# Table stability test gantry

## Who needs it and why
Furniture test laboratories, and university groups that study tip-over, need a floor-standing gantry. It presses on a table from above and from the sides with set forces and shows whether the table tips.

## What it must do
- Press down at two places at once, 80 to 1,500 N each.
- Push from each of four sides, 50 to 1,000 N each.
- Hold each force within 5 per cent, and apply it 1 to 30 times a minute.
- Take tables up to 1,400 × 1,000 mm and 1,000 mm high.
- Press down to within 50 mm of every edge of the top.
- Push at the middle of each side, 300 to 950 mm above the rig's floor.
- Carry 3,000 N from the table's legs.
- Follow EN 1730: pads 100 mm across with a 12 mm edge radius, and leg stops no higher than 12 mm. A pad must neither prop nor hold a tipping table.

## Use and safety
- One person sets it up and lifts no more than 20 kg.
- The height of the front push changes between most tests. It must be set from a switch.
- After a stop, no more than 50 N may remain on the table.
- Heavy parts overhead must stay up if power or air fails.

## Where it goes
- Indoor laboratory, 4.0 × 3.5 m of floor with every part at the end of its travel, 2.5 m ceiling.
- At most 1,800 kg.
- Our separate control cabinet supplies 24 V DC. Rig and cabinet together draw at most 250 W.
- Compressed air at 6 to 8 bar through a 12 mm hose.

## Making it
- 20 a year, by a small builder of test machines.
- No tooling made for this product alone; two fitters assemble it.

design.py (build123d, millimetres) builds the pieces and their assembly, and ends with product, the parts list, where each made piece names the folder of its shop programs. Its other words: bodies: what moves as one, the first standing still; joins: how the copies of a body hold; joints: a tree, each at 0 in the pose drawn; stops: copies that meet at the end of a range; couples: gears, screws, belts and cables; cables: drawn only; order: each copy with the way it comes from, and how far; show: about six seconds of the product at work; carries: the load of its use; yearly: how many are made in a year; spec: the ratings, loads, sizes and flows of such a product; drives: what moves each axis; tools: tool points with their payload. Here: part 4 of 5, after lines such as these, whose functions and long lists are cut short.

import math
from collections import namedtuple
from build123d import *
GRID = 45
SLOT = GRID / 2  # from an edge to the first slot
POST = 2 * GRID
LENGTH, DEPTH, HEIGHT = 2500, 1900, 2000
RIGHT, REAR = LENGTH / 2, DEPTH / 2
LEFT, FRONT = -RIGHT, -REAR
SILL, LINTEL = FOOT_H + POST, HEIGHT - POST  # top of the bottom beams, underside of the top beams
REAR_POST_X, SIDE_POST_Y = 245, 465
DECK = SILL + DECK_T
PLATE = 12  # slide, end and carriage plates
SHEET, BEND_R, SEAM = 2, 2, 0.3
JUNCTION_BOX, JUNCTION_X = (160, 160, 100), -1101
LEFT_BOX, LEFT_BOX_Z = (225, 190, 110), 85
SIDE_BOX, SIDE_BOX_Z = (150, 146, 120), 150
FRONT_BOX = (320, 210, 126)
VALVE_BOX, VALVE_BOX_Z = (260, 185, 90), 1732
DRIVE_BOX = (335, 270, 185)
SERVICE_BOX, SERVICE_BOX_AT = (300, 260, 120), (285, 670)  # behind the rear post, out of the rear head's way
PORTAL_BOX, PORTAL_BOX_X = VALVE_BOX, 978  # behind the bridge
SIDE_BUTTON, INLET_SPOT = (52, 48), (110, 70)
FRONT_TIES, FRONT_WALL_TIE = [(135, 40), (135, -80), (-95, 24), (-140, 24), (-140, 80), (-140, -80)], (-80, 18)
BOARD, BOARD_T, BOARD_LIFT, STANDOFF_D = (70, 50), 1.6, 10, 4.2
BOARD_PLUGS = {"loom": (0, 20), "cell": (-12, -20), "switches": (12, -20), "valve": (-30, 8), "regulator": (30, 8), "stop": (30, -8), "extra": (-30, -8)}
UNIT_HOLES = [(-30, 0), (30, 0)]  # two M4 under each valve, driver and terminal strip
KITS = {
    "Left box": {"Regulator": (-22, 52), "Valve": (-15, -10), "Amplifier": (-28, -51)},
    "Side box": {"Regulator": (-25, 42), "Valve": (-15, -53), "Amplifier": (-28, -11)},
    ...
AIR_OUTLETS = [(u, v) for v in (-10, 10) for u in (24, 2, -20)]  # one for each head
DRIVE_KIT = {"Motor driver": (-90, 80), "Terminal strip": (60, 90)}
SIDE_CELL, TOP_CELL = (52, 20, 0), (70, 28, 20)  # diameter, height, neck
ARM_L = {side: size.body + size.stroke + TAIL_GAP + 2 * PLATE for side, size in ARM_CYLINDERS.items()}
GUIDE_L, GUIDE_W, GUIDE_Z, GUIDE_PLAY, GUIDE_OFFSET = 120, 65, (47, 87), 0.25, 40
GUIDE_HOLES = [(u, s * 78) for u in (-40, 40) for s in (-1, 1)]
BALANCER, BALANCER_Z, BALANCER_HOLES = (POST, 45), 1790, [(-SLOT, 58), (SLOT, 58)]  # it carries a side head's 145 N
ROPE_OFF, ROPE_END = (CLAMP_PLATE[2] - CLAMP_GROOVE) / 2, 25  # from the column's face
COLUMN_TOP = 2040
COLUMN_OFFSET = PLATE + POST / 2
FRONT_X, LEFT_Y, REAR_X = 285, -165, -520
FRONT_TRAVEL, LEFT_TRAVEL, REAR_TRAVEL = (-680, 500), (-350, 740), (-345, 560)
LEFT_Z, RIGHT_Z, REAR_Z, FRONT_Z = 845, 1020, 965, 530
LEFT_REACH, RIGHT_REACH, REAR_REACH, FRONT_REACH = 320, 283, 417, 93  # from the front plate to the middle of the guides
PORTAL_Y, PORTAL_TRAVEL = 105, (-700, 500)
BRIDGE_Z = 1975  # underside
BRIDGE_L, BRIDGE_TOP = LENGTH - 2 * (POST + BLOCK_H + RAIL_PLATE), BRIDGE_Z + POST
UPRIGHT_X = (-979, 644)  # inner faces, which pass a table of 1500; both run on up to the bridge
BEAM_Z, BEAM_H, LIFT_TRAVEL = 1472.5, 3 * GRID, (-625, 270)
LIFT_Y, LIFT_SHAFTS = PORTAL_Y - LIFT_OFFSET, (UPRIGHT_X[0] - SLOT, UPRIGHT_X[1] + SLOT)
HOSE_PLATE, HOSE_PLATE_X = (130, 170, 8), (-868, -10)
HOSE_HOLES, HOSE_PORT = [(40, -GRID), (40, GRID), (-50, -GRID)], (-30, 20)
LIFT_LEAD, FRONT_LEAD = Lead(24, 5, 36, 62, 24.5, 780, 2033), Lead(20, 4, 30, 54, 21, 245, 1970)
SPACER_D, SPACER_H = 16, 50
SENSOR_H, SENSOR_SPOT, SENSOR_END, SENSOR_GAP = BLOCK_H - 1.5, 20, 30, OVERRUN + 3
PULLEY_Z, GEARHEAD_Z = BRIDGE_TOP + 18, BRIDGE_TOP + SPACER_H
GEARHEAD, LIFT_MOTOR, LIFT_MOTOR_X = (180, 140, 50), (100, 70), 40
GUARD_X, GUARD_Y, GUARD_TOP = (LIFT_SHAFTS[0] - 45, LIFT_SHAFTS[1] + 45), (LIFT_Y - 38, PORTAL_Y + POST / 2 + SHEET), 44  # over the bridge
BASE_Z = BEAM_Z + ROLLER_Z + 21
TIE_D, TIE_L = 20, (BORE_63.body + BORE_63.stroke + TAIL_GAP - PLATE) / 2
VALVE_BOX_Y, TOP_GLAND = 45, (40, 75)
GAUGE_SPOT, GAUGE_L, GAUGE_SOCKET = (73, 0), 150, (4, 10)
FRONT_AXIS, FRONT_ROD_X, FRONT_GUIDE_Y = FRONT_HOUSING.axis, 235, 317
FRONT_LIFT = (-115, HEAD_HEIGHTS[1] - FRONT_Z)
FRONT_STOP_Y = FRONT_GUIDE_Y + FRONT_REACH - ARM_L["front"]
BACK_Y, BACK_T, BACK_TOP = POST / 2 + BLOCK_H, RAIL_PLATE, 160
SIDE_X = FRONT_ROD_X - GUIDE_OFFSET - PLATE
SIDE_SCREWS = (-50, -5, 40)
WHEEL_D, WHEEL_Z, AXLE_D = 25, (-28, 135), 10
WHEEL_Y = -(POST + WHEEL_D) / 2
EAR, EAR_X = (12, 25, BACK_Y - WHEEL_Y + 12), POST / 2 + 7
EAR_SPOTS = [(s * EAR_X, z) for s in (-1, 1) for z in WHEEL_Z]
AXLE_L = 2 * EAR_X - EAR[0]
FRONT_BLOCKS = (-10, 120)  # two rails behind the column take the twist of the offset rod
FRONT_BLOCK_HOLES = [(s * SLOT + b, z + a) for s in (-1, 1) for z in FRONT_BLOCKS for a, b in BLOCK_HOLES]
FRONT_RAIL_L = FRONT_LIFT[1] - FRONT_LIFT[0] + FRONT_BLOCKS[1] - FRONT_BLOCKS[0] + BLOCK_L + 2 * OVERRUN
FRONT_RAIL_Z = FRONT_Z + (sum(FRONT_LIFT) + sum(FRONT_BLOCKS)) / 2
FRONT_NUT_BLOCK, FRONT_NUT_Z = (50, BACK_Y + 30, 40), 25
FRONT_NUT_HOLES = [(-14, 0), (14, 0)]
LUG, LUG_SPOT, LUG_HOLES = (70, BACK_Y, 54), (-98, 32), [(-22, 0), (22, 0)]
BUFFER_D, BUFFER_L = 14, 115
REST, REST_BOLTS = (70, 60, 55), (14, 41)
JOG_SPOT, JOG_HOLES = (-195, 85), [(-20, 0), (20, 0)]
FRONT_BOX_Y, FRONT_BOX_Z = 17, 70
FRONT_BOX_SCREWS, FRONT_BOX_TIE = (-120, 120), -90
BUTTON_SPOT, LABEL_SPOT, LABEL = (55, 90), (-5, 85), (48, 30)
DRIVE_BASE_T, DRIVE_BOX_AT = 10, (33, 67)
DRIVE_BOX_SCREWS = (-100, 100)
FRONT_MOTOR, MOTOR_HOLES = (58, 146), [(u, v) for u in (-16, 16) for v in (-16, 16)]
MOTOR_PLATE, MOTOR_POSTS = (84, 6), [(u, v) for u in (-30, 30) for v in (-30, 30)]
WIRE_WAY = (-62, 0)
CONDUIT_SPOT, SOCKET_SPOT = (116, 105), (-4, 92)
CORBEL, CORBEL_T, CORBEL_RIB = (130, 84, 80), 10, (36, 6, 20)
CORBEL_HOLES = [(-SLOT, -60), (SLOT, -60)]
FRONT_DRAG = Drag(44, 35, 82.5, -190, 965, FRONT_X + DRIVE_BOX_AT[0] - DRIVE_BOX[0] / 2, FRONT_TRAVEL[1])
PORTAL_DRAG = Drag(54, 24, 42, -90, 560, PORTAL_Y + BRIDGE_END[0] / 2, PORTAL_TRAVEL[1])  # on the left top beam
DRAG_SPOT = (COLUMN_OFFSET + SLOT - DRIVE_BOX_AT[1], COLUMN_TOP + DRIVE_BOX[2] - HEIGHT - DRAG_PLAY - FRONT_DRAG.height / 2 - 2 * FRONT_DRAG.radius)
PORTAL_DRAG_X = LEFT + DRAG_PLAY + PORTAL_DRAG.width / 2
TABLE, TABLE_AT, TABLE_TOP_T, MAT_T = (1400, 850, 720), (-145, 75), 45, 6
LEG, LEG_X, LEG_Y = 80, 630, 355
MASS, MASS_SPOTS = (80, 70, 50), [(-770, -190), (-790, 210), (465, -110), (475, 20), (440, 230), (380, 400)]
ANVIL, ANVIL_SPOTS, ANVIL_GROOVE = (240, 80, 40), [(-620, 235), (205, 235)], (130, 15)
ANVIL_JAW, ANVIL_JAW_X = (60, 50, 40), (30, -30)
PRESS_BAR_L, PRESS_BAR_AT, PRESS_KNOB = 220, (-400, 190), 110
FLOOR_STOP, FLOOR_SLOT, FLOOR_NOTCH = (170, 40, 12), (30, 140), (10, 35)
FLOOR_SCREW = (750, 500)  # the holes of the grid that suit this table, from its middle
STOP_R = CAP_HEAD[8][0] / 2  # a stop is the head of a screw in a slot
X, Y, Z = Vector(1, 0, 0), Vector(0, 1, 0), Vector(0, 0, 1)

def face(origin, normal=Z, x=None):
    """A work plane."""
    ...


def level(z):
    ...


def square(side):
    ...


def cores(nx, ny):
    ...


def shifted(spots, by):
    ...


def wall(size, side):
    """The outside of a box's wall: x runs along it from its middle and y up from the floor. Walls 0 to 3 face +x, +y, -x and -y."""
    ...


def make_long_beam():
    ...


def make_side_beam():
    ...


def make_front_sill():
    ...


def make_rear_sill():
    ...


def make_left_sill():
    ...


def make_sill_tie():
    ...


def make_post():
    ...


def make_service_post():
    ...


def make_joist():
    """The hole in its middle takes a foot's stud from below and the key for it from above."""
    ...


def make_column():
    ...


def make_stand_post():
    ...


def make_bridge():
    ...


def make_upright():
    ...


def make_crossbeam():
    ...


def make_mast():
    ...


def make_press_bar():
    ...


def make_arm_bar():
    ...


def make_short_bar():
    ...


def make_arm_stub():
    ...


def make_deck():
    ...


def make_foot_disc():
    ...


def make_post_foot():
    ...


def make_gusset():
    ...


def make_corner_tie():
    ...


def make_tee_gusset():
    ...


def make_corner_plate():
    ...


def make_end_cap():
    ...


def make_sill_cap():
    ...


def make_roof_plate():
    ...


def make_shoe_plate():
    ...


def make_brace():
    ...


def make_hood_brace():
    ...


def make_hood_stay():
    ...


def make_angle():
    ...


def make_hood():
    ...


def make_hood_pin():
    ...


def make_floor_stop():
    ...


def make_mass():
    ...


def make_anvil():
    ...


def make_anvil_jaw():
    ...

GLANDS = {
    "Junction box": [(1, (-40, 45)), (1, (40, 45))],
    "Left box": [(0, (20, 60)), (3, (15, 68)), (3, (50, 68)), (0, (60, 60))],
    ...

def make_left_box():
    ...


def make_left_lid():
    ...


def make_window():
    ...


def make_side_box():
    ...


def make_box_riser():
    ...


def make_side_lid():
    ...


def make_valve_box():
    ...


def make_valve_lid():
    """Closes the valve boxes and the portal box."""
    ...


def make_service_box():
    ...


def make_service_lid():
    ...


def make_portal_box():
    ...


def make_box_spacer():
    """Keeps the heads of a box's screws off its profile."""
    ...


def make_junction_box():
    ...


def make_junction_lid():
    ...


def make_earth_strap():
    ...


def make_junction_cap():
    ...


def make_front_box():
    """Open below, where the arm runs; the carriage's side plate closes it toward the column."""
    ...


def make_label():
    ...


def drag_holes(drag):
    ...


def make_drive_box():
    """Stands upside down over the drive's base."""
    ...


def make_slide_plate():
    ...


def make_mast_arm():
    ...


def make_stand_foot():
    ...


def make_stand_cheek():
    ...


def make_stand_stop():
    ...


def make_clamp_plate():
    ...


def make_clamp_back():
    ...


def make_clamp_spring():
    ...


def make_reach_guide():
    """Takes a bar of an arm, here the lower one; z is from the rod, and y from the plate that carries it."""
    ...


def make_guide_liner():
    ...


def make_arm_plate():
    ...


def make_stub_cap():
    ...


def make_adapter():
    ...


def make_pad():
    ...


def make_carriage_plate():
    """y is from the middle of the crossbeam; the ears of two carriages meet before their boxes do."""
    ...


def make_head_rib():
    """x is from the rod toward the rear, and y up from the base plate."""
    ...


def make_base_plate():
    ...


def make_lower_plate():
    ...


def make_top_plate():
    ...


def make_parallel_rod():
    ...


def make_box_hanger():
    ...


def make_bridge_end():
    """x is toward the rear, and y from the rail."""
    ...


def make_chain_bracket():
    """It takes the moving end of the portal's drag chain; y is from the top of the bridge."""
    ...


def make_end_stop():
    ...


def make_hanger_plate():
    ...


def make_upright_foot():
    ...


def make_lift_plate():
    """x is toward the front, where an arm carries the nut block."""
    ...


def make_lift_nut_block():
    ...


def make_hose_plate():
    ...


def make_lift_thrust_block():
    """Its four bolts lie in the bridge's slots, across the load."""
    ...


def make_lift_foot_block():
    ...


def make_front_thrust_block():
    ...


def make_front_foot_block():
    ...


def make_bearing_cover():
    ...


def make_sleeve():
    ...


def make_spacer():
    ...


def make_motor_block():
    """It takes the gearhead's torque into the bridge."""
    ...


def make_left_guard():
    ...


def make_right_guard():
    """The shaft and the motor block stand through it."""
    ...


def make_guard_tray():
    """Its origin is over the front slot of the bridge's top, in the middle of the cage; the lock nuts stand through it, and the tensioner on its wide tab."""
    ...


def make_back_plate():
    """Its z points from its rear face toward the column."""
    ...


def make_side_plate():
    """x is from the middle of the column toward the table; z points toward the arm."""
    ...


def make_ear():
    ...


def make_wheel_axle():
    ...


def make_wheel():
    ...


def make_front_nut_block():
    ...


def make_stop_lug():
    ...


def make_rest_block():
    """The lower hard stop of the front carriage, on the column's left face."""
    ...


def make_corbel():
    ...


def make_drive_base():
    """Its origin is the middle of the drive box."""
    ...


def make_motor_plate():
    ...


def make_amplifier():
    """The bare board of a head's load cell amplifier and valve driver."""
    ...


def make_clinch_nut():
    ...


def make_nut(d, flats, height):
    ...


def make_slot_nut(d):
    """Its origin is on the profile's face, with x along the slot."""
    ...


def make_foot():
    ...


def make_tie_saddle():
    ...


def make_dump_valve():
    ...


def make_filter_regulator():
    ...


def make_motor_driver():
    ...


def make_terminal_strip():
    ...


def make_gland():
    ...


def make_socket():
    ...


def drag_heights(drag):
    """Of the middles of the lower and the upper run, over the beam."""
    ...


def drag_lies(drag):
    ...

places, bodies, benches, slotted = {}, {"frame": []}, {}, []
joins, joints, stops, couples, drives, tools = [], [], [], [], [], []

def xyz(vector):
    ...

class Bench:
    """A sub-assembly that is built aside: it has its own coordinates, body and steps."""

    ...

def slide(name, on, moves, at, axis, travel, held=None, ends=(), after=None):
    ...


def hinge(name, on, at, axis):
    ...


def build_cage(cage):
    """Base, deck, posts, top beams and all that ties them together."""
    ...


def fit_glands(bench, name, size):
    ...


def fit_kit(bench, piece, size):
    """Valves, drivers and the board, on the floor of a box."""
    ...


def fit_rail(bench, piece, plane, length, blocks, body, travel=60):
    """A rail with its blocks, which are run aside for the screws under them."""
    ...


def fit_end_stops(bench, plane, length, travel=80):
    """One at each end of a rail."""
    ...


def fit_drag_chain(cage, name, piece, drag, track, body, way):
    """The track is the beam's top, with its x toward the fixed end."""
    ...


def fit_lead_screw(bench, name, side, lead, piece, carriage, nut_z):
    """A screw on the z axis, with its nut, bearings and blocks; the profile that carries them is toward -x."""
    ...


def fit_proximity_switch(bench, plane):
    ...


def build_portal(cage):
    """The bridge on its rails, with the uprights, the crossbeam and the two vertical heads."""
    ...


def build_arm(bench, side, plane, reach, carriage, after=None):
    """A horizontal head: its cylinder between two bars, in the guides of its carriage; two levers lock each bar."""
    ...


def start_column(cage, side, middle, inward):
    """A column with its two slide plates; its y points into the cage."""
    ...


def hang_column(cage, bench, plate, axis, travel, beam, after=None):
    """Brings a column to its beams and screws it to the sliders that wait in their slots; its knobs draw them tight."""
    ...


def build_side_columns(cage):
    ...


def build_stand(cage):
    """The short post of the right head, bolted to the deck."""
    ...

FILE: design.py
def build_front_column(cage):
    """The front column, with its screw-driven carriage and the drive box on top."""
    bench, _, plate = start_column(cage, "front", (FRONT_X, FRONT - COLUMN_OFFSET, 0), Y)
    shaft_x = POST / 2 + FRONT_AXIS
    carriage = bench.aside("front carriage", level(FRONT_Z), "front carriage")
    behind = face((0, BACK_Y + BACK_T, 0), Y, -X)

    def from_behind(screw, spots):
        carriage.screws(screw, behind, [(-u, v) for u, v in spots])

    carriage.fit("Back plate", face(behind.origin, -Y))
    carriage.step([carriage.add("Ear", face((x, BACK_Y, z), -Y)) for x, z in EAR_SPOTS], -Y, 30)
    from_behind("Cap screw M6x30", EAR_SPOTS)
    carriage.fit("Front nut block", face((shaft_x, 0, FRONT_NUT_Z)), -Y)
    from_behind("Cap screw M6x30", shifted(FRONT_NUT_HOLES, (shaft_x, FRONT_NUT_Z)))
    lug = Vector(LUG_SPOT[0], BACK_Y - LUG[1] / 2, LUG_SPOT[1])
    carriage.fit("Stop lug", face(lug), -Y)
    from_behind("Cap screw M6x30", shifted(LUG_HOLES, LUG_SPOT))
    carriage.fit("Buffer", face((lug.X, SLOT, lug.Z - LUG[2] / 2), -Z), travel=20)
    jog = Vector(JOG_SPOT[0], BACK_Y, JOG_SPOT[1] - 26)
    carriage.step([carriage.add("Jog switch", face(jog)), carriage.add("Jog lever", face(jog + Vector(0, -27.5, 52)))], -Y, 60)
    from_behind("Cap screw M6x25", shifted(JOG_HOLES, JOG_SPOT))
    side = face((SIDE_X, 0, 0), X)
    carriage.fit("Side plate", side)
    carriage.screws("Sunk screw M8x30", side.offset(PLATE), [(BACK_Y + BACK_T / 2, v) for v in SIDE_SCREWS])
    stop = carriage.screws("Cap screw M8x12", side.offset(PLATE), [(FRONT_STOP_Y - STOP_R, 0)])[0]

    plane = face((FRONT_ROD_X, FRONT_GUIDE_Y + FRONT_REACH, 0), Z, Y)
    arm, _, (name, on, moves, at, axis, travel, held, ends, after) = build_arm(carriage, "front", plane, FRONT_REACH, carriage.body, {"front column": -200})
    slide(name, on, moves, at, axis, (0, travel[1]), held, [(ends[1][0], stop), ends[1]], after)
    carriage.mount(arm, X, 120)
    carriage.screws("Cap screw M6x75", side.offset(PLATE + GUIDE_W), shifted(GUIDE_HOLES, (FRONT_GUIDE_Y, 0)))
    case = carriage.aside("front box", face((SIDE_X - SHEET + FRONT_BOX[2], FRONT_BOX_Y, FRONT_BOX_Z), -X, -Y))
    shell = case.fit("Front box", Plane.XY)
    case.saddles(wall(FRONT_BOX, 0), [FRONT_WALL_TIE])
    case.saddles(face((0, 0, 0), -Z), [(u, -v) for u, v in FRONT_TIES])
    fit_kit(case, "Front box", FRONT_BOX)
    fit_glands(case, "Front box", FRONT_BOX)
    case.through_wall("Stop button", wall(FRONT_BOX, 0), BUTTON_SPOT, 32)
    joins.append([case.fit("Label", face(wall(FRONT_BOX, 0).from_local_coords(LABEL_SPOT), X, Z)), shell, "glue"])
    carriage.mount(case, Z, 240)
    case.screws("Button screw M4x10", wall(FRONT_BOX, 1), [(u, FRONT_BOX[2] - SHEET - PLATE / 2) for u in FRONT_BOX_SCREWS])
    case.screws("Button screw M4x10", wall(FRONT_BOX, 0), [(FRONT_BOX_TIE, FRONT_BOX[2] - SHEET - PLATE / 2)])

    for s in (-1, 1):
        seat = face((s * SLOT, POST / 2, FRONT_RAIL_Z), Y, Z)
        fit_rail(bench, "Front rail", seat, FRONT_RAIL_L, [FRONT_Z + z - FRONT_RAIL_Z for z in FRONT_BLOCKS], carriage.body)
    fit_end_stops(bench, seat, FRONT_RAIL_L)
    bench.mount(carriage, Y, 320)
    from_behind("Cap screw M5x20", FRONT_BLOCK_HOLES)
    for k, z in enumerate(WHEEL_Z, 1):
        wheel = carriage.aside(f"front roller {k}", face((-AXLE_L / 2, WHEEL_Y, z), X))
        wheel.fit("Wheel axle", Plane.XY)
        wheel.fit("Wheel", level(0.5), travel=100, body=wheel.name)
        hinge(wheel.name, carriage.body, wheel.point((0, 0, AXLE_L / 2)), X)
        carriage.mount(wheel, -Y, 40)
        for s in (-1, 1):
            carriage.screws("Black screw M6x20", face((s * (EAR_X + EAR[0] / 2), WHEEL_Y, z), X * s))

    rest = Vector(-POST / 2, 0, FRONT_Z + FRONT_LIFT[0] + LUG_SPOT[1] - LUG[2] / 2 - BUFFER_L)
    bench.fit("Rest block", face(rest), -X)
    bench.bolts("Cap screw M8x80", face(rest, -X), [(SLOT, v) for v in REST_BOLTS], REST[0])
    for run, z, way in zip(FRONT_LIFT, WHEEL_Z, (Z, -Z)):
        fit_proximity_switch(bench, face(Vector(-POST / 2, -SLOT, FRONT_Z + run + z) - way * (EAR[1] / 2 + SENSOR_GAP + SENSOR_END), -X, way))
    hang_column(cage, bench, plate, X, FRONT_TRAVEL, "Front sill-1")
    shaft = bench.seen_from(face((shaft_x, 0, 0)))
    screw, nut = fit_lead_screw(shaft, "front screw", "Front", FRONT_LEAD, "Front screw", carriage.body, FRONT_Z + FRONT_NUT_Z + FRONT_NUT_BLOCK[2] / 2)

    seat = face((0, -POST / 2, COLUMN_TOP), -Y)
    bench.fit("Corbel", seat)
    bench.bolts("Button screw M8x20", seat, CORBEL_HOLES, CORBEL_T)
    base, deck = bench.aside("drive base", face((*DRIVE_BOX_AT, COLUMN_TOP))), COLUMN_TOP + DRIVE_BASE_T
    base.fit("Drive base", Plane.XY)
    for unit, spot in DRIVE_KIT.items():
        base.fit(unit, face((*spot, DRIVE_BASE_T)))
        base.screws("Sunk screw M4x16", face(spot, -Z), UNIT_HOLES)
    bench.mount(base, Z, 60)
    bench.screws("Sunk screw M8x30", level(deck), cores(2, 2))
    coupling = shaft.fit("Coupling", level(deck + 2), body="front screw")
    shaft.step([shaft.add("Spacer", face((*spot, deck))) for spot in MOTOR_POSTS], Z, 30)
    motor = shaft.aside("front motor", level(deck + SPACER_H))
    motor.fit("Motor plate", Plane.XY)
    pair = motor.fit_unit("Front motor", "Front motor shaft", level(MOTOR_PLATE[1]), "front screw", travel=50)
    motor.screws("Cap screw M5x16", face((0, 0, 0), -Z), MOTOR_HOLES)
    shaft.mount(motor, Z, 60)
    motor.screws("Cap screw M8x65", level(MOTOR_PLATE[1]), MOTOR_POSTS)
    joins.extend([coupling, other, "clamp"] for other in (screw, pair[1]))
    case = bench.aside("drive box", face((*DRIVE_BOX_AT, COLUMN_TOP + DRIVE_BOX[2]), -Z))
    shell = case.fit("Drive box", Plane.XY)
    case.clinch(shell, wall(DRIVE_BOX, 2), shifted(drag_holes(FRONT_DRAG), DRAG_SPOT))
    case.through_wall("Gland", wall(DRIVE_BOX, 1), (-CONDUIT_SPOT[0], CONDUIT_SPOT[1]))
    case.through_wall("Socket", wall(DRIVE_BOX, 0), SOCKET_SPOT)
    bench.mount(case, Z, 220)
    for wall_side in (1, 3):
        case.screws("Black screw M4x10", wall(DRIVE_BOX, wall_side), [(u, DRIVE_BOX[2] - DRIVE_BASE_T / 2) for u in DRIVE_BOX_SCREWS])

    fit_drag_chain(cage, "front chain", "Drag chain", FRONT_DRAG, face((0, FRONT + SLOT, HEIGHT)), bench.body, Y)
    slide("front height", bench.body, carriage.body, bench.point((0, 0, FRONT_Z)), Z, FRONT_LIFT)
    couples.append({"follows": "front screw", "drive": "front height", "ratio": -360 / FRONT_LEAD.pitch, "between": [screw, nut], "unit": True})
    drives.append({"joint": "front height", "by": pair, "rated": 1700, "peak": 2500, "speed": 8})


def set_up_specimen(cage, deck):
    table = cage.add("Table", face((*TABLE_AT, DECK)))
    cage.steps.append({"put": [table], "path": [[0, -500, 0], [200, 0, 0], [0, -1100, 0]]})
    mat = cage.fit("Mat", face((*TABLE_AT, DECK + TABLE[2])), travel=20)
    joins.extend([[table, deck, "rests"], [mat, table, "rests"]])
    top = DECK + TABLE[2] + MAT_T
    joins.extend([cage.fit("Mass", face((*spot, top)), Z, 55), mat, "rests"] for spot in MASS_SPOTS)
    for (x, y), along in zip(ANVIL_SPOTS, ANVIL_JAW_X):
        anvil = cage.fit("Anvil", face((x, y, top)), Z, 55)
        jaw = cage.fit("Anvil jaw", face((x + along, y, top + ANVIL[2] - ANVIL_GROOVE[1])), Z, 20)
        joins.extend([[anvil, mat, "rests"], [jaw, anvil, "rests"]])
    joins.append([cage.profile("Press bar", face((*PRESS_BAR_AT, top + SLOT), Y), Z, 55), mat, "rests"])
    cage.bolts("Knob 32 M8x12", face((*PRESS_BAR_AT, top + GRID)), [(0, PRESS_KNOB)], 0)
    for u, v in square(2):  # a stop on the outer corner of each leg holds the table against all four heads
        corner = Vector(u * (LEG_X + LEG / 2), v * (LEG_Y + LEG / 2))
        way = Vector(u * FLOOR_SCREW[0], v * FLOOR_SCREW[1]) - corner
        seat = face(corner + (*TABLE_AT, DECK), Z, way)
        cage.fit("Floor stop", seat, seat.x_dir, 200)
        cage.screws("Sunk screw M8x30", seat.offset(FLOOR_STOP[2]), [(way.length, 0)])


def tidy(steps):
    """Drops the step for slot nuts from profiles that have none."""
    return [step | {"steps": tidy(step["steps"])} if "group" in step else step for step in steps if step.get("put", True)]


def lay_out():
    cage = Bench("cage")
    deck = build_cage(cage)
    build_portal(cage)
    build_stand(cage)
    set_up_specimen(cage, deck)
    build_side_columns(cage)
    build_front_column(cage)
    return tidy(cage.steps)


def copies(piece, shape):
    return [place * shape for place in places[piece]]


order = lay_out()


# Spirals and loops hold the length that the travels need; the ties that hold the lines to the profiles are left out
CONDUIT, LOOM, MAIN, BRANCH, LEAD, PILOT, WIRE = 22, 14, 12, 8, 5, 4, 3  # the looms of the front and the left head carry their air hose too
RUBBER, HOSE, AMBER, WHITE = "black rubber", "#d3261c plastic", "#e58a2e plastic", "white plastic"
POLES = ((-4, HOSE), (4, WHITE))
BOXES = {
    "left": ("left box", "Left box", LEFT_BOX),
    "right": ("right box", "Side box", SIDE_BOX),
    "rear": ("rear box", "Side box", SIDE_BOX),
    "front": ("front box", "Front box", FRONT_BOX),
    "left vertical": ("left vertical valve box", "Valve box", VALVE_BOX),
    "right vertical": ("right vertical valve box", "Valve box", VALVE_BOX),
    "service": ("service box", "Service box", SERVICE_BOX),
    "portal": ("portal box", "Portal box", PORTAL_BOX),
    "junction": ("junction box", "Junction box", JUNCTION_BOX),
}
# Where a line leaves a unit, from the middle of its base
OUTLETS = {
    "air in": ("Regulator", (52, 10, 37), Z),
    "air in, sideways": ("Regulator", (52, 20, 27), Y),
    "air out": ("Regulator", (46, -12, 27), X),
    "pilot out": ("Regulator", (28, -10, 53), Z),
    "set point": ("Regulator", (-22, 0, 52), Z),
    "inlet": ("Valve", (46, 0, 19), X),
    "port 0": ("Valve", (12, 0, 49), Z),
    "port 1": ("Valve", (-12, 0, 49), Z),
    "pilot": ("Valve", (-29, 0, 45), Z),
    "driver": ("Motor driver", (0, -22, 44), Z),
    "strip": ("Terminal strip", (0, 0, 42), Z),
    "coil": ("Valve", (-45, 0, 50), Z),
    **{name: ("Amplifier", (*spot, BOARD_LIFT + BOARD_T + 6), Z) for name, spot in BOARD_PLUGS.items()},
}


def on(name, *points):
    """Stations of a line on a sub-assembly; a point may come with its direction."""
    bench = benches[name]
    points = [p if len(tuple(p)) == 2 else (p, None) for p in points]
    return [(bench.body, bench.point(p), None if way is None else bench.way(way)) for p, way in points]


def back(stations):
    return [(body, point, None if way is None else -way) for body, point, way in reversed(stations)]


def gland(box, k, across=0):
    """Out of a box through one of its glands."""
    name, piece, size = BOXES[box]
    side, (u, v) = GLANDS[piece][k]
    plane = wall(size, side)
    return on(name, *((plane.from_local_coords((u + across, v, w)), plane.z_dir) for w in (-10, 30)))


def outlet(box, name, across=0, along=0):
    unit, point, way = OUTLETS[name]
    return on(BOXES[box][0], (Vector(point) + (along, across) + KITS[BOXES[box][1]][unit], way))


def inside(box, *points):
    return on(BOXES[box][0], *points)


def own(name, station):
    return benches[name].plane.to_local_coords(station[1])


def routed(name, d, before, corners, after):
    """Joins two runs of stations by straights, whose corners are rounded to three diameters."""
    points = [own(name, before[-1]), *map(Vector, corners), own(name, after[0])]
    ways = [(b - a).normalized() for a, b in zip(points, points[1:])]
    bends = []
    for corner, first, second in zip(points[1:], ways, ways[1:]):
        lead = 3 * d * math.tan(math.radians(first.get_angle(second)) / 2)
        bends += [(corner - first * lead, first), (corner + second * lead, second)]
    return before + on(name, *bends) + after


def arch(box, d, start, end, height):
    """From one upright outlet in a box to another."""
    name = BOXES[box][0]
    return routed(name, d, start, [(p.X, p.Y, height) for p in (own(name, start[0]), own(name, end[0]))], back(end))


def to_gland(box, d, start, k, across=0):
    """From an upright outlet out through a gland."""
    name, piece, size = BOXES[box]
    out, radius = gland(box, k, across), 3 * d
    a, b = own(name, start[0]), own(name, out[0])
    over = Vector(a.X, a.Y, b.Z if b.Z >= a.Z + radius else a.Z + 1.5 * radius)
    before = b - wall(size, GLANDS[piece][k][0]).z_dir * radius
    return routed(name, d, start, [over, before] if (before - over).length > radius else [over], out)


def coil(name, start, end, radius, turns):
    """A spiral on the line from start to end."""
    plane = Plane(start, z_dir=Vector(end) - Vector(start)) if tuple(start)[:2] != tuple(end)[:2] else face(start, Vector(end) - Vector(start))
    rise = (Vector(end) - Vector(start)).length / (4 * turns)
    return on(name, *(plane.from_local_coords((X * radius).rotate(Axis.Z, 90 * k) + Z * rise * k) for k in range(4 * turns + 1)))


def curl(name, middle, radius, sweep, coil_radius, turns):
    """A spiral that hangs in a bow about its middle, from the first angle to the second."""
    steps = range(4 * turns + 1)
    spokes = [X.rotate(Axis.Y, sweep[0] + (sweep[1] - sweep[0]) * k / steps[-1]) for k in steps]
    return on(name, *(Vector(middle) + spoke * radius + (spoke, Y, -spoke, -Y)[k % 4] * coil_radius for k, spoke in enumerate(spokes)))


def cable(d, finish, *runs):
    stations = [station for run in runs for station in run]
    stations = [station for station, following in zip(stations, stations[1:]) if (following[1] - station[1]).length > 1] + stations[-1:]
    points = [point for _, point, _ in stations]
    ways = [(b - a).normalized() for a, b in zip([points[0], *points], [*points[1:], points[-1]])]
    return {"d": d, "finish": finish, "through": [[body, xyz(point), xyz(given or way)] for (body, point, given), way in zip(stations, ways)]}


def sleeved(d, before, exposed, after, sleeve=CONDUIT, finish=RUBBER, core=RUBBER):
    """A line, and the loose sleeve over its exposed stretch."""
    line, covered = cable(d, core, before, exposed, after), [xyz(point) for _, point, _ in exposed]
    return [line, {"d": sleeve, "finish": finish, "through": [station for station in line["through"] if station[1] in covered]}]


def to_elbow(head, k):
    return on(f"{head} rod port {k}", ((30, 0, 11), -X), ((18, 0, 11), -X))


def to_switch(head, k):
    return on(f"{head} rod switch {k}", ((0, -17, 0), Y))


def to_cell(head, size, way):
    return on(f"{head} rod cell", (way * size[0] / 2, -way))


def box_wiring(head):
    """The regulator's outlet and its pilot take-off to the valve, and the board to both."""
    name, piece, _ = BOXES[head]
    (rx, ry), (vx, vy) = (KITS[piece][unit] for unit in ("Regulator", "Valve"))
    turn = vx + 71
    corners = [(rx + 62, ry - 12, 27), (rx + 110, ry - 30, 50), (turn, ry - 30, 40)] if head == "front" else [(turn, ry - 12, 27)]
    return [
        cable(BRANCH, HOSE, routed(name, BRANCH, outlet(head, "air out"), [*corners, (turn, vy, 19)], back(outlet(head, "inlet")))),
        cable(PILOT, HOSE, arch(head, PILOT, outlet(head, "pilot out"), outlet(head, "pilot"), 68)),
        cable(WIRE, HOSE, arch(head, WIRE, outlet(head, "valve"), outlet(head, "coil"), 62)),
        cable(WIRE, WHITE, arch(head, WIRE, outlet(head, "regulator"), outlet(head, "set point"), 64)),
    ]


def sensor_leads(head, *routes, sleeves=(0, 0, 0), spare=()):
    """From the board through a gland to both cylinder switches and the load cell, whose lead has a spiral for the stroke."""
    lines = []
    for n, (plug, d, route, sleeve) in enumerate(zip(("switches", "switches", "cell"), (WIRE, WIRE, LEAD), routes, sleeves)):
        start = to_gland(head, d, outlet(head, plug), 3, 4.5 * (n - 1)) + list(spare) * (plug == "cell")
        lines += sleeved(d, start, route[:-1], route[-1:], sleeve) if sleeve else [cable(d, RUBBER, start, route)]
    return lines


def along_arm(side):
    """The last stretch of a horizontal cell's lead."""
    return coil(f"{side} arm", (-205, -56, -30), (-125, -56, -30), 12, 14) + on(f"{side} arm", (-10, -58, -25)) + on(f"{side} rod cell", (60, 0, -25)) + to_cell(side, SIDE_CELL, X)


def stop_leads(head, over, button, way, across):
    """One twin lead for each of the stop button's two contacts."""
    return [cable(WIRE, finish, outlet(head, "stop", s), inside(head, Vector(over) + Y * 2 * s, (Vector(button) + across * s, way))) for s, finish in POLES]


def arm_wiring(side):
    arm, rear = f"{side} arm", -ARM_L[side]
    if side == "left":
        drops = [[(rear - 60, -52, -78), (rear + 60, -66, -40)], [(rear - 45, -52, -66), (rear + 5, -48, -72)]]
    else:
        drops = [[(rear + 70, -60, 60), (rear + 160, -50, 10)], [(rear + 75, -75, 120), (rear + 20, -90, 60), (rear - 45, -72, 45), (rear - 42, -48, 4)]]
    run = [(rear / 2, -46, 6 if side == "left" else -8)]
    hoses = [cable(BRANCH, finish, to_gland(side, BRANCH, outlet(side, f"port {k}"), 1 + k), on(arm, *drops[k], *run[k:]), to_elbow(side, k)) for k, finish in enumerate((AMBER, HOSE) if side == "left" else (RUBBER, RUBBER))]
    down = on(arm, (rear + 70, -52, 120), (rear + 100, -60, 45))
    return hoses + sensor_leads(
        side,
        down + on(arm, (rear / 2, -48, 26), (-100, -56, 24)) + to_switch(side, 0),
        on(arm, (rear + 62, -62, 110), (rear + 68, -62, 36)) + to_switch(side, 1),
        down[:1] + on(arm, (rear + 150, -58, 0)) + along_arm(side),
    )


def front_wiring():
    """The front box is open below; its lines pass a strain relief and hang in loops that give the arm its reach."""
    x, y = KITS["Front box"]["Cable clamp"]
    drop = [inside("front", (x + u / 2 + 8, y + 26, 48), ((x + u, y + 8, SHEET + 20), -Y), (x + u, y - 10, SHEET + 20), (x + u, -32, 11), (x + u, -125, 9)) for u in (-22, -12, -3, 4, 11, 21)]
    jog = Vector(JOG_SPOT[0], BACK_Y - 28, JOG_SPOT[1] - 26)
    return [
        cable(BRANCH, RUBBER, outlet("front", "port 0"), drop[5], on("front arm", (-470, -56, -205), (-360, -56, -225), (-230, -52, -220), (-100, -50, -125)), to_elbow("front", 0)),
        cable(BRANCH, RUBBER, outlet("front", "port 1"), drop[1], on("front arm", (-440, -52, -175)), to_elbow("front", 1)),
        cable(WIRE, RUBBER, outlet("front", "switches"), drop[4], on("front arm", (-440, -66, -190), (-340, -62, -200), (-250, -74, -130), (-220, -76, -10), (-110, -58, 10)), to_switch("front", 0)),
        cable(WIRE, RUBBER, outlet("front", "switches"), drop[2], on("front arm", (-410, -62, -150), (-445, -62, -60), (-452, -60, 10)), to_switch("front", 1)),
        cable(LEAD, RUBBER, outlet("front", "cell"), drop[3], on("front arm", (-450, -74, -200), (-350, -66, -210), (-255, -60, -150)), along_arm("front")),
        *stop_leads("front", (105, 45, 70), (FRONT_BOX[0] / 2 - 30, *BUTTON_SPOT), X, Y),
        *sleeved(
            BRANCH,
            on("front carriage", (jog, -Z), jog + (10, 10, -85), (-110, 88, -65), (0, 106, -80), (70, 118, -40)),
            coil("front carriage", (75, 123, 70), (75, 123, 160), 22, 5),
            on("front carriage", (150, 128, 140), (160, 133, 20), (165, 118, -85), (200, 75, -125), (265, 45, -120)) + back(drop[0]) + back(outlet("front", "extra")),
            MAIN,
            HOSE,
        ),
    ]


def vertical_wiring(side):
    head, name = f"{side} vertical", f"{side} vertical head"
    low, top = VALVE_BOX_Z - VALVE_BOX[1] / 2, BASE_Z + 2 * PLATE + TIE_L
    start = benches[name].plane.origin.X
    if side == "right":
        to_rod = on(name, (-20, 62, 1400), (-20, 58, 1260)) + on(f"{head} rod cell", (-15, -62, -50), (0, -50, -5)) + to_cell(head, TOP_CELL, -Y)
    else:
        to_rod = on(name, (-130, 80, 1440), (-215, 20, 1300), (-185, 0, 1160)) + on(f"{head} rod cell", (-48, 0, -4)) + to_cell(head, TOP_CELL, -X)
    spiral = coil(name, (*TOP_GLAND, top + 45), (*TOP_GLAND, top + 135), 28, 10)
    k, z = (2, BRIDGE_TOP + 15) if side == "left" else (4, BRIDGE_TOP + 6)
    over = on("portal", ((start + 170, BRIDGE_REAR, z), X), ((620, BRIDGE_REAR, z), X), (735, BRIDGE_REAR, 2056 - 6 * k)) + back(to_gland("portal", BRANCH, outlet("portal", "strip", 24 - 8 * k, -8), k))
    return [
        cable(BRANCH, RUBBER, to_gland(head, BRANCH, outlet(head, "port 0"), 1), on(name, (92, 72, 1530), (84, 42, 1470), (70, 6, 1405)), to_elbow(head, 0)),
        cable(BRANCH, RUBBER, to_gland(head, BRANCH, outlet(head, "port 1"), 2), on(name, (74, 62, low - 44), (84, 30, low), (68, 0, 1740)), to_elbow(head, 1)),
        cable(BRANCH, RUBBER, to_gland(head, BRANCH, outlet(head, "loom"), 0), on(name, ((*TOP_GLAND, top + 30), Z)), spiral[1:], over),
        *sensor_leads(
            head,
            on(name, (20, 125, low - 70), (205, 70, 1530), (222, -35, 1556), (145, -56, 1623), (42, -60, 1666)) + to_switch(head, 0),
            on(name, (-30, 70, 1598), (20, 41, 1625), (12, 40, 1790), (12, 41, 1826), (18, 56, 1840)) + to_switch(head, 1),
            to_rod,
            sleeves=(LOOM, 0, LOOM * (side == "left")),
            spare=coil(name, (-60, 95, 1560), (-60, 95, 1490), 16, 12),
        ),
    ]


def from_service(k, d, air=None):
    """Out of the service box, from the terminal strip or from an outlet of the dump valve."""
    start = outlet("service", "strip", along=24 - 15 * k) if air is None else inside("service", (Vector(*AIR_OUTLETS[air], 49) + KITS["Service box"]["Dump valve"], Z))
    return to_gland("service", d, start, k)


def up_the_post(k, air=None):
    """From the service box, up behind the middle post at the rear: the looms on it, and the hoses on them."""
    x, y = REAR_POST_X - 32 + 16 * (k % 5), REAR + 9 + 16 * (k // 5)
    return from_service(k, LOOM if air is None else MAIN, air) + on("cage", ((x, y, SERVICE_BOX_AT[1] + 400), Z), ((x, y, LINTEL), Z))


def on_top(start, lane, side, corners, after):
    """From the post onto the rear beam, and along it to one side."""
    (_, foot, _), y = start[-1], REAR - lane_inset(lane)
    return routed("cage", LOOM, start, [(foot.X, foot.Y, HEIGHT + 55), (foot.X + side * 90, y, HEIGHT + 55), (REAR_POST_X + side * 260, y, ON_BEAM), *corners], after)


def lane_inset(lane):
    return 12 + 16 * lane


def along_side(start, lane, side, until):
    """Round the corner, and forward along a side beam."""
    x, y = side * (RIGHT - lane_inset(lane)), REAR - lane_inset(lane)
    return on_top(start, lane, side, [(x, y, ON_BEAM)], on("cage", ((x, until, ON_BEAM), -Y)))


def in_chain(name, drag, across=0):
    """Through a drag chain, from its fixed end to its moving one."""
    low, high = drag_heights(drag)
    lying = on(name, ((drag.fixed - 10, across, low), -X), ((drag_lies(drag), across, low), -X))
    return lying + on(f"{name} bend", ((drag.bend, across, low), -X), ((drag.bend - drag.radius, across, low + drag.radius), Z), ((drag.bend, across, high), X), ((drag.end + 20, across, high), X))


def onto_the_bridge(start, lane):
    """Through the portal's drag chain, and along the bridge under the belt's guard."""
    step = LOOM * lane
    x, high, y = PORTAL_DRAG_X - LOOM + step, HEIGHT + drag_heights(PORTAL_DRAG)[1], PORTAL_Y + 34 - step
    feed = along_side(start, lane, -1, 720) + on("cage", ((x, PORTAL_DRAG.fixed + 35, HEIGHT + 16), -Y)) + in_chain("portal chain", PORTAL_DRAG, LOOM - step)
    turn, inner = PORTAL_DRAG.end + 92 - step, GUARD_X[0] - 48 - step
    return routed("portal", LOOM, feed, [(x, turn, high), (inner, turn, high), (inner, y, ON_BRIDGE)], on("portal", ((GUARD_X[1], y, ON_BRIDGE), X)))

def down_the_upright(start, lane, low, rising):
    """From the bridge down the rear of the right upright, into the loop that gives the lift its travel."""
    (_, top, _), (x, y) = start[-1], (UPRIGHT_X[1] + 32 + LOOM * lane, PORTAL_Y + POST / 2 + 8)
    out, behind = GUARD_X[1] + 38 + LOOM * lane, PORTAL_Y + 110
    corners = [(out, top.Y, ON_BRIDGE), (out, behind, ON_BRIDGE), (out, behind, 1960), (x, y, 1780), (x, y, low), (x, rising[0][1].Y, low)]
    return routed("portal", MAIN, start, corners, rising[:1])[:-1]


def tee(k, way):
    """Into the main or the branch of a hose plate's tee."""
    middle = Vector(HOSE_PLATE_X[k] + HOSE_PORT[0], PORTAL_Y - POST / 2 - HOSE_PLATE[2] - 14, BEAM_Z + HOSE_PORT[1])
    return on("crossbeam", (middle + way * 45, -way), (middle + way * 20, -way))


def air_into(head):
    if head.endswith("vertical"):
        over = on(f"{head} head", ((-62, 145, 1852), Z), ((-62, 108, 1888), -Y))
        return over + back(gland(head, 4)) + back(outlet(head, "air in, sideways"))
    return back(to_gland(head, MAIN, outlet(head, "air in"), 4))


ON_BEAM, ON_BRIDGE, UNDER_PORTAL, BRIDGE_REAR = HEIGHT + 9, BRIDGE_TOP + 8, LINTEL - 25, PORTAL_Y + POST / 2 + 15
FRONT_STRIP = on("drive base", ((*DRIVE_KIT["Terminal strip"], DRIVE_BASE_T + 40), Z))
FRONT_DRIVER = on("drive base", ((DRIVE_KIT["Motor driver"][0], DRIVE_KIT["Motor driver"][1] - 22, DRIVE_BASE_T + 42), Z))


def trunk_lines():
    conduit = wall(DRIVE_BOX, 1).from_local_coords((-CONDUIT_SPOT[0], CONDUIT_SPOT[1]))
    to_chain = on("cage", (1205, -745, 2020), (1130, -805, 2026), (1055, -835, 2020), (1025, -905, 2022))
    over_beam = [
        on("cage", (REAR_POST_X - 36, REAR + 12 + s, HEIGHT + 30), (165, y + 45, HEIGHT + 72))
        + coil("cage", (110, y, HEIGHT + 105), (60, y, HEIGHT + 105), 3 * LOOM, 3)
        + on("cage", ((15, y - 3 * LOOM, HEIGHT + 63), -X))
        + on("rear column", (20, -s, COLUMN_TOP + 25), (10, -85 - s, 2045))
        + coil("rear column", (0, -100, top), (0, -100, top - 80), 3 * LOOM, 5)
        + on("rear arm", (-490 - s, -10, 330))
        for s, y, top in ((0, REAR - 50, 1950), (18, REAR + 50, 1850))
    ]
    # The right head's lines leave the top beam beyond the ends of the portal's travel, and run on below it
    inner, beyond = RIGHT - POST - 14, REAR - POST - 25
    loom_drop = [(inner - 200, REAR - lane_inset(4), ON_BEAM), (inner - 90, beyond, ON_BEAM), (inner, beyond, ON_BEAM), (inner, beyond, UNDER_PORTAL)]
    hose_drop = [(RIGHT - lane_inset(3), -660, ON_BEAM), (inner, -770, ON_BEAM), (inner, -beyond, ON_BEAM)]
    hose_spiral = coil("cage", *((inner - 3 * MAIN, y - beyond, LINTEL - 45) for y in (0, 40)), 3 * MAIN, 2)
    loom_spiral = coil("cage", *((inner - 3 * LOOM, 700, UNDER_PORTAL - z) for z in (0, 50)), 3 * LOOM, 2)
    rising = (
        on("portal", ((676, 245, 420), Z), (686, 235, 900)) + on("crossbeam", (698, 205, 1290), (714, 120, 1480), (706, 20, 1550), (630, -16, 1576), (490, 30, 1582), (282, 44, 1587), (13, 36, 1578), (-223, 36, 1543), (-400, 42, 1498), (-620, 42, 1491)),
        on("portal", ((690, 530, 470), Z), (690, 420, 650), (690, 305, 850), (692, 265, 1080)) + on("crossbeam", (722, 195, 1310), (736, 85, 1440), (714, -20, 1500), (615, -40, 1490), (466, 12, 1428), (313, 30, 1400), (155, 30, 1416)),
    )
    mains = [down_the_upright(onto_the_bridge(up_the_post(7 + k, air=4 + k), k), k, low, rising[k]) for k, low in enumerate((260, 370))]
    strip_x, (_, (trunk_y, trunk_z)) = KITS["Portal box"]["Terminal strip"][0], GLANDS["Portal box"][0]
    into_strip = routed("portal box", LOOM, back(gland("portal", 0)), [(strip_x, trunk_y, trunk_z)], inside("portal", ((strip_x, 20, trunk_z), -Y)))
    return [
        *(cable(drag.height - 1, RUBBER, in_chain(name, drag)[1:4]) for name, drag in (("front chain", FRONT_DRAG), ("portal chain", PORTAL_DRAG))),
        # ropes of the balancers
        *(cable(WIRE, "steel", on(f"{side} balancer", (0, -BALANCER[0] / 2 - 12, ROPE_OFF)), on(f"{side} rope end", (0, 0, ROPE_END))) for side in ("left", "rear", "right")),
        # front head and its lift
        cable(LOOM, RUBBER, along_side(up_the_post(4), 0, 1, -650), to_chain, in_chain("front chain", FRONT_DRAG), on("drive base", (0, 60, 130)), back(FRONT_STRIP)),
        *sleeved(
            LOOM,
            FRONT_STRIP + on("drive base", (110, 20, 100)) + on("drive box", (conduit - Y * 20, Y)),
            on("drive box", (conduit + Y * 28, Y)) + on("front column", (165, -205, 2055), (205, -300, 1870), (245, -370, 1640), (285, -375, 1335)) + on("front carriage", (270, -260, 485)) + back(gland("front", 0))[:1],
            back(outlet("front", "loom") + gland("front", 0)[:1]),
        ),
        cable(BRANCH, HOSE, from_service(4, BRANCH, air=0)),
        cable(BRANCH, HOSE, on("drive base", (0, 60, 130), (60, 30, 135), (110, 20, 100))),
        cable(BRANCH, HOSE, to_gland("front", BRANCH, outlet("front", "air in"), 0)[:-1]),
        # left head
        *sleeved(
            LOOM,
            along_side(up_the_post(1), 4, -1, -560) + back(gland("junction", 1)) + inside("junction", (0, -10, 45)) + gland("junction", 0) + on("cage", (-1085, -735, 2085), (-1150, -720, 2100)) + coil("cage", (-1205, -690, 2065), (-1205, -630, 2065), 35, 3) + on("cage", (-1268, -650, 2030)),
            on("cage", (-1270, -700, 1920), (-1220, -690, 1860), (-1185, -680, 1717), (-1120, -660, 1480)) + on("left arm", (-230, -150, 110), (-413, -66, 46), (-530, -36, 95)) + back(gland("left", 0))[:1],
            back(to_gland("left", LOOM, outlet("left", "loom"), 0))[1:],
        ),
        cable(BRANCH, HOSE, from_service(1, BRANCH, air=3)),
        cable(BRANCH, HOSE, to_gland("left", BRANCH, outlet("left", "air in"), 0)[:-1]),
        # right head
        *sleeved(
            LOOM,
            on_top(up_the_post(3), 4, 1, loom_drop, loom_spiral) + on("cage", ((inner, 500, UNDER_PORTAL), -Y)),
            on("cage", (1138, 385, 1850), (1122, 280, 1700), (1075, 110, 1515), (940, 70, 1289), (840, 52, 1150)) + on("right arm", (-215, -122, 42), (-305, -104, 48)),
            on("right arm", (-420, -40, 145)) + back(to_gland("right", LOOM, outlet("right", "loom"), 0)),
        ),
        *sleeved(
            MAIN,
            routed("cage", MAIN, along_side(up_the_post(6, air=1), 3, 1, -560), hose_drop, hose_spiral[1:]) + on("cage", ((inner, -750, UNDER_PORTAL), Y), ((inner, -680, UNDER_PORTAL), Y)),
            on("cage", (1085, -550, 1830), (1050, -380, 1690), (1000, -170, 1530)) + on("right arm", (-330, -20, 335)),
            on("right arm", (-420, -36, 225)) + air_into("right"),
        ),
        # rear head
        cable(LOOM, RUBBER, up_the_post(0), over_beam[0], back(to_gland("rear", LOOM, outlet("rear", "loom"), 0))),
        cable(MAIN, RUBBER, up_the_post(5, air=2), over_beam[1], air_into("rear")),
        # portal, and the air of the two vertical heads
        cable(LOOM, RUBBER, onto_the_bridge(up_the_post(2), 2), into_strip),
        *(line for k in range(2) for line in sleeved(MAIN, mains[k], rising[k] + tee(k, X)[:1], tee(k, X)[1:])),
    ]


def limit_wiring():
    """The limit switches of both lifts, each to its own terminal on its driver."""
    heights = [Plane(place).from_local_coords((SENSOR_SPOT, 0)).Z for place in places["Proximity switch"]]
    lines = []
    for k, z in enumerate(heights[:4]):
        s, step, y = 1 if k < 2 else -1, 3.5 * k, PORTAL_Y + POST / 2 - 3
        x, past = UPRIGHT_X[k // 2] + s * (8 + step), UPRIGHT_X[k // 2] + s * (175 + step)
        corners = [(x, y, z), (x, y, BRIDGE_Z - 4), (past, y, BRIDGE_Z - 4), (past, y + 19, BRIDGE_Z - 4), (past, y + 19, 2020 + step), (785, y + 19, 2020 + step), (785, 214, 2045 + step)]
        entry = back(to_gland("portal", WIRE, outlet("portal", "driver", along=-30 + 5 * k), 3, step - 5))
        lines.append(cable(WIRE, RUBBER, routed("portal", WIRE, on("portal", ((x, PORTAL_Y + SLOT + 10, z), Y)), corners, entry)))
    low, high = heights[4:]
    for z, y, entry in ((low, SLOT, [(-56, 12, low), (-42, SLOT, low + 4), (-38, SLOT, low + 25)]), (high, -SLOT, [(-54, 2, high + 30), (-47, -SLOT, high + 75)])):
        in_slot = on("front column", ((-59, 10 - SLOT, z), Y), *entry, (-38, y, z + 130), (-38, y, 1940), (-50, y, 1990), ((WIRE_WAY[0], y / 5, COLUMN_TOP), Z))
        lines.append(cable(WIRE, RUBBER, in_slot, on("drive base", (-95, -40, 75), (Vector(DRIVE_KIT["Motor driver"]) + (y, -22, DRIVE_BASE_T + 42), -Z))))
    return lines


def portal_wiring():
    """The lift motor, the air spirals of the vertical heads, the lead that bonds the left rod to its head, and the travel sensor."""
    motor = on("portal", ((LIFT_SHAFTS[1] + GEARHEAD[1] / 2, LIFT_Y + 40, GEARHEAD_Z + 12), X), (768, 105, 2115), (768, 175, 2098))
    x, z = HOSE_PLATE_X[1] + HOSE_PORT[0], BEAM_Z
    return [
        cable(BRANCH, RUBBER, motor, back(to_gland("portal", BRANCH, outlet("portal", "driver", along=25), 1))),
        cable(LEAD, HOSE, arch("portal", LEAD, outlet("portal", "strip", along=-30), outlet("portal", "driver", along=5), 66)),
        cable(MAIN, HOSE, back(tee(0, -Z)), curl("crossbeam", (-752, 24, 1378), 70, (200, -10), 14, 20), on("left vertical head", (-45, -110, 1335), (-80, -50, 1325), (-105, 40, 1380), (-70, 150, 1600)), air_into("left vertical")),
        *sleeved(
            MAIN,
            back(tee(1, -Z)) + on("crossbeam", (x + 15, 30, z - 110), (x - 20, 22, z - 150), (x - 60, 15, z - 95)),
            on("crossbeam", (x - 62, 15, z + 70), (x - 20, 40, z + 125)) + on("right vertical head", (-130, -135, 1608), (-100, -70, 1650)),
            coil("right vertical head", (-90, -10, 1745), (-160, -25, 1925), 26, 6)[2:] + on("right vertical head", (-150, 60, 1930), (-130, 150, 1900), (-85, 165, 1888)) + air_into("right vertical")[1:],
            LOOM,
            core=HOSE,
        ),
        cable(10, HOSE, on("left vertical head", ((GAUGE_SPOT[0] - 10, 0, 1246), -(X + Y).normalized())), coil("left vertical head", (0, 0, 1246), (0, 0, 1175), 54, 2)[1:], coil("left vertical rod cell", (0, 0, -95), (0, 0, -25), 54, 2)[1:], to_cell("left vertical", TOP_CELL, X)),
        cable(WIRE, RUBBER, to_gland("left vertical", WIRE, outlet("left vertical", "extra"), 3, 4), on("left vertical head", (0, 66, 1560), (60, 58, 1300), (78, 48, 1130), ((77, 8, 1076), -Y))),
    ]


def supply_wiring():
    """Inside the service box and the drive box, and the two side stop buttons."""
    (fx, fy), (vx, vy), (_, ty) = KITS["Service box"].values()
    inlet = inside("service", ((INLET_SPOT[0], 14 - SERVICE_BOX[1] / 2, INLET_SPOT[1]), Y))
    socket = wall(DRIVE_BOX, 0).from_local_coords((*SOCKET_SPOT, -14))
    button = [line for side in ("right", "rear") for line in stop_leads(side, (28, 12, 48), (*SIDE_BUTTON, 30), -Z, Y)]
    return button + [
        cable(MAIN, RUBBER, routed("service box", MAIN, inlet, [(INLET_SPOT[0], ty - 80, INLET_SPOT[1]), (INLET_SPOT[0], ty, 86)], back(outlet("service", "strip", along=35)))),
        cable(MAIN, RUBBER, on("cage", (560, REAR + 200, 8), (540, REAR + 50, 250), (520, REAR + 30, 540)), back(gland("service", 9)), inside("service", ((fx - 44, fy, 26), X))),
        cable(BRANCH, HOSE, routed("service box", BRANCH, inside("service", ((fx + 44, fy, 26), X)), [(vx + 72, fy, 26), (vx + 72, vy, 19)], inside("service", ((vx + 46, vy, 19), -X)))),
        cable(WIRE, WHITE, arch("service", WIRE, outlet("service", "strip", -12, -35), inside("service", ((vx - 45, vy, 50), Z)), 62)),
        cable(LEAD, HOSE, FRONT_STRIP, on("drive base", (0, 70, 85)), back(FRONT_DRIVER)),
        cable(LEAD, RUBBER, FRONT_DRIVER, on("drive base", (-40, 0, 130)), on("front motor", ((-FRONT_MOTOR[0] / 2, 0, 90), X))),
        cable(LEAD, RUBBER, FRONT_STRIP, on("drive box", (socket, X))),
    ]


# Supply, from the cabinet through the socket under the service box; air at 6 to 8 bar through its filter regulator, locked at 6, and dump valve.
#   The mains (220 V, 250 W), its breaker and its earth end in the cabinet; the gantry sees only 24 V, whose minus is earthed there.
#   24 V motors, 10 A behind the cabinet's fuse and contactor: lift motor (120 W, 9.5 A peak, limited to 5 A) on the 15 A driver in the portal box,
#     by the portal loom; front motor (60 W, 4.7 A peak) on the 15 A driver in the drive box, by the drag chain. One runs at a time;
#     neither has a brake or an encoder, for the screws lock themselves.
#   Limits: a driver has an inhibit input for up and one for down. The upper switches of a lift break only the first and the lower ones
#     only the second, so a carriage always drives off its limit. 100 N on a pad whose rod is home inhibits the beam's way down too.
#   24 V control, 3 A: six amplifier boards, each by its head's loom and behind its own fuse. A board makes 10 V for its load cell,
#     returns the force as 0.5 V + 5 mV/N, switches the 5/2 valve (0.1 A), feeds the regulator (0.15 A), and passes on its set point
#     and both cylinder switches. Its extra plug takes the travel sensor on the left vertical head and the jog switch on the front
#     one; its lamp is for service, with the lid off. The pendant socket lies on the drive box's terminals.
#   Air of a head: the relieving regulator feeds the valve, whose pilot takes the full 6 bar from ahead of it; no check valve lies on
#     the way to the cylinder. So the force rises and falls with the set point: 80 N on a pad and 50 N on a nose are about 0.2 bar.
#   Stop circuit: the three stop buttons, by their boards' stop plugs, lie in series on two channels of the cabinet's safety relay,
#     which drops the motor contactor and the dump valve. Without pilot air each valve springs home and vents its loaded chamber:
#     a nose goes slack, and a pad sinks at its flow control's pace and bears with only its rod's 40 N.
cables = [
    *trunk_lines(),
    *portal_wiring(),
    *limit_wiring(),
    *supply_wiring(),
    *front_wiring(),
    *(line for side in ("left", "right", "rear") for line in arm_wiring(side)),
    *(line for side in ("left", "right") for line in vertical_wiring(side)),
    *(line for head in ("left", "right", "rear", "front", "left vertical", "right vertical") for line in box_wiring(head)),
]


if __name__ == "__main__":
    assembly = Compound(
        children=[
            *copies("Long beam", make_long_beam()),  # Long beam
            *copies("Side beam", make_side_beam()),  # Side beam
            *copies("Front sill", make_front_sill()),  # Front sill
            *copies("Rear sill", make_rear_sill()),  # Rear sill
            *copies("Left sill", make_left_sill()),  # Left sill
            *copies("Joist", make_joist()),  # Joist
            *copies("Angle", make_angle()),  # Angle
            *copies("Sill tie", make_sill_tie()),  # Sill tie
            *copies("Foot disc", make_foot_disc()),  # Foot disc
            *copies("Deck", make_deck()),  # Deck
            *copies("Post", make_post()),  # Post
            *copies("Gusset", make_gusset()),  # Gusset
            *copies("Corner tie", make_corner_tie()),  # Corner tie
            *copies("Tee gusset", make_tee_gusset()),  # Tee gusset
            *copies("Corner plate", make_corner_plate()),  # Corner plate
            *copies("End cap", make_end_cap()),  # End cap
            *copies("Sill cap", make_sill_cap()),  # Sill cap
            *copies("Roof plate", make_roof_plate()),  # Roof plate
            *copies("Shoe plate", make_shoe_plate()),  # Shoe plate
            *copies("Brace", make_brace()),  # Brace
            *copies("Hood", make_hood()),  # Hood
            *copies("Hood pin", make_hood_pin()),  # Hood pin
            *copies("Hood stay", make_hood_stay()),  # Hood stay
            *copies("Hood brace", make_hood_brace()),  # Hood brace
            *copies("Junction box", make_junction_box()),  # Junction box
            *copies("Earth strap", make_earth_strap()),  # Earth strap
            *copies("Junction lid", make_junction_lid()),  # Junction lid
            *copies("Junction cap", make_junction_cap()),  # Junction cap
            *copies("Service post", make_service_post()),  # Service post
            *copies("Post foot", make_post_foot()),  # Post foot
            *copies("Service box", make_service_box()),  # Service box
            *copies("Service lid", make_service_lid()),  # Service lid
            *copies("Box spacer", make_box_spacer()),  # Box spacer
            *copies("Valve lid", make_valve_lid()),  # Valve lid
            *copies("End stop", make_end_stop()),  # End stop
            *copies("Crossbeam", make_crossbeam()),  # Crossbeam
            *copies("Carriage plate", make_carriage_plate()),  # Carriage plate
            *copies("Head rib", make_head_rib()),  # Head rib
            *copies("Base plate", make_base_plate()),  # Base plate
            *copies("Parallel rod", make_parallel_rod()),  # Parallel rod
            *copies("Lower plate", make_lower_plate()),  # Lower plate
            *copies("Top plate", make_top_plate()),  # Top plate
            *copies("Adapter", make_adapter()),  # Adapter
            *copies("Pad", make_pad()),  # Pad
            *copies("Valve box", make_valve_box()),  # Valve box
            *copies("Box hanger", make_box_hanger()),  # Box hanger
            *copies("Amplifier", make_amplifier()),  # Amplifier
            *copies("Hose plate", make_hose_plate()),  # Hose plate
            *copies("Lift nut block", make_lift_nut_block()),  # Lift nut block
            *copies("Lift plate", make_lift_plate()),  # Lift plate
            *copies("Upright", make_upright()),  # Upright
            *copies("Upright foot", make_upright_foot()),  # Upright foot
            *copies("Lift foot block", make_lift_foot_block()),  # Lift foot block
            *copies("Lift thrust block", make_lift_thrust_block()),  # Lift thrust block
            *copies("Bearing cover", make_bearing_cover()),  # Bearing cover
            *copies("Sleeve", make_sleeve()),  # Sleeve
            *copies("Bridge", make_bridge()),  # Bridge
            *copies("Hanger plate", make_hanger_plate()),  # Hanger plate
            *copies("Bridge end", make_bridge_end()),  # Bridge end
            *copies("Left guard", make_left_guard()),  # Left guard
            *copies("Right guard", make_right_guard()),  # Right guard
            *copies("Guard tray", make_guard_tray()),  # Guard tray
            *copies("Motor block", make_motor_block()),  # Motor block
            *copies("Portal box", make_portal_box()),  # Portal box
            *copies("Chain bracket", make_chain_bracket()),  # Chain bracket
            *copies("Stand post", make_stand_post()),  # Stand post
            *copies("Stand foot", make_stand_foot()),  # Stand foot
            *copies("Stand cheek", make_stand_cheek()),  # Stand cheek
            *copies("Stand stop", make_stand_stop()),  # Stand stop
            *copies("Black arm plate", make_arm_plate()),  # Black arm plate
            *copies("Short bar", make_short_bar()),  # Short bar
            *copies("Arm stub", make_arm_stub()),  # Arm stub
            *copies("Stub cap", make_stub_cap()),  # Stub cap
            *copies("Box riser", make_box_riser()),  # Box riser
            *copies("Side box", make_side_box()),  # Side box
            *copies("Side lid", make_side_lid()),  # Side lid
            *copies("Reach guide", make_reach_guide()),  # Reach guide
            *copies("Guide liner", make_guide_liner()),  # Guide liner
            *copies("Clamp plate", make_clamp_plate()),  # Clamp plate
            *copies("Clamp spring", make_clamp_spring()),  # Clamp spring
            *copies("Clamp back", make_clamp_back()),  # Clamp back
            *copies("Mass", make_mass()),  # Mass
            *copies("Anvil", make_anvil()),  # Anvil
            *copies("Anvil jaw", make_anvil_jaw()),  # Anvil jaw
            *copies("Press bar", make_press_bar()),  # Press bar
            *copies("Floor stop", make_floor_stop()),  # Floor stop
            *copies("Column", make_column()),  # Column
            *copies("Slide plate", make_slide_plate()),  # Slide plate
            *copies("Arm plate", make_arm_plate()),  # Arm plate
            *copies("Arm bar", make_arm_bar()),  # Arm bar
            *copies("Left box", make_left_box()),  # Left box
            *copies("Left lid", make_left_lid()),  # Left lid
            *copies("Window", make_window()),  # Window
            *copies("Mast arm", make_mast_arm()),  # Mast arm
            *copies("Mast", make_mast()),  # Mast
            *copies("Back plate", make_back_plate()),  # Back plate
            *copies("Ear", make_ear()),  # Ear
            *copies("Front nut block", make_front_nut_block()),  # Front nut block
            *copies("Stop lug", make_stop_lug()),  # Stop lug
            *copies("Side plate", make_side_plate()),  # Side plate
            *copies("Front box", make_front_box()),  # Front box
            *copies("Label", make_label()),  # Label
            *copies("Wheel axle", make_wheel_axle()),  # Wheel axle
            *copies("Wheel", make_wheel()),  # Wheel
            *copies("Rest block", make_rest_block()),  # Rest block
            *copies("Front foot block", make_front_foot_block()),  # Front foot block
            *copies("Front thrust block", make_front_thrust_block()),  # Front thrust block
            *copies("Corbel", make_corbel()),  # Corbel
            *copies("Drive base", make_drive_base()),  # Drive base
            *copies("Spacer", make_spacer()),  # Spacer
            *copies("Motor plate", make_motor_plate()),  # Motor plate
            *copies("Drive box", make_drive_box()),  # Drive box
            *copies("Slot nut M8", make_slot_nut(8)),  # Slot nut M8
            *copies("Levelling foot", make_foot()),  # Levelling foot
            *copies("Nut M8", make_nut(8, 13, 6.8)),  # Nut M8
            *copies("Gland", make_gland()),  # Gland
            *copies("Gland nut", make_nut(20, 24, 5)),  # Gland nut
            *copies("Clinch nut", make_clinch_nut()),  # Clinch nut
            *copies("Tie saddle", make_tie_saddle()),  # Tie saddle
            *copies("Socket", make_socket()),  # Socket
            *copies("Socket nut", make_nut(40, 46, 6)),  # Socket nut
            *copies("Filter regulator", make_filter_regulator()),  # Filter regulator
            *copies("Dump valve", make_dump_valve()),  # Dump valve
            *copies("Motor driver", make_motor_driver()),  # Motor driver
            *copies("Terminal strip", make_terminal_strip()),  # Terminal strip
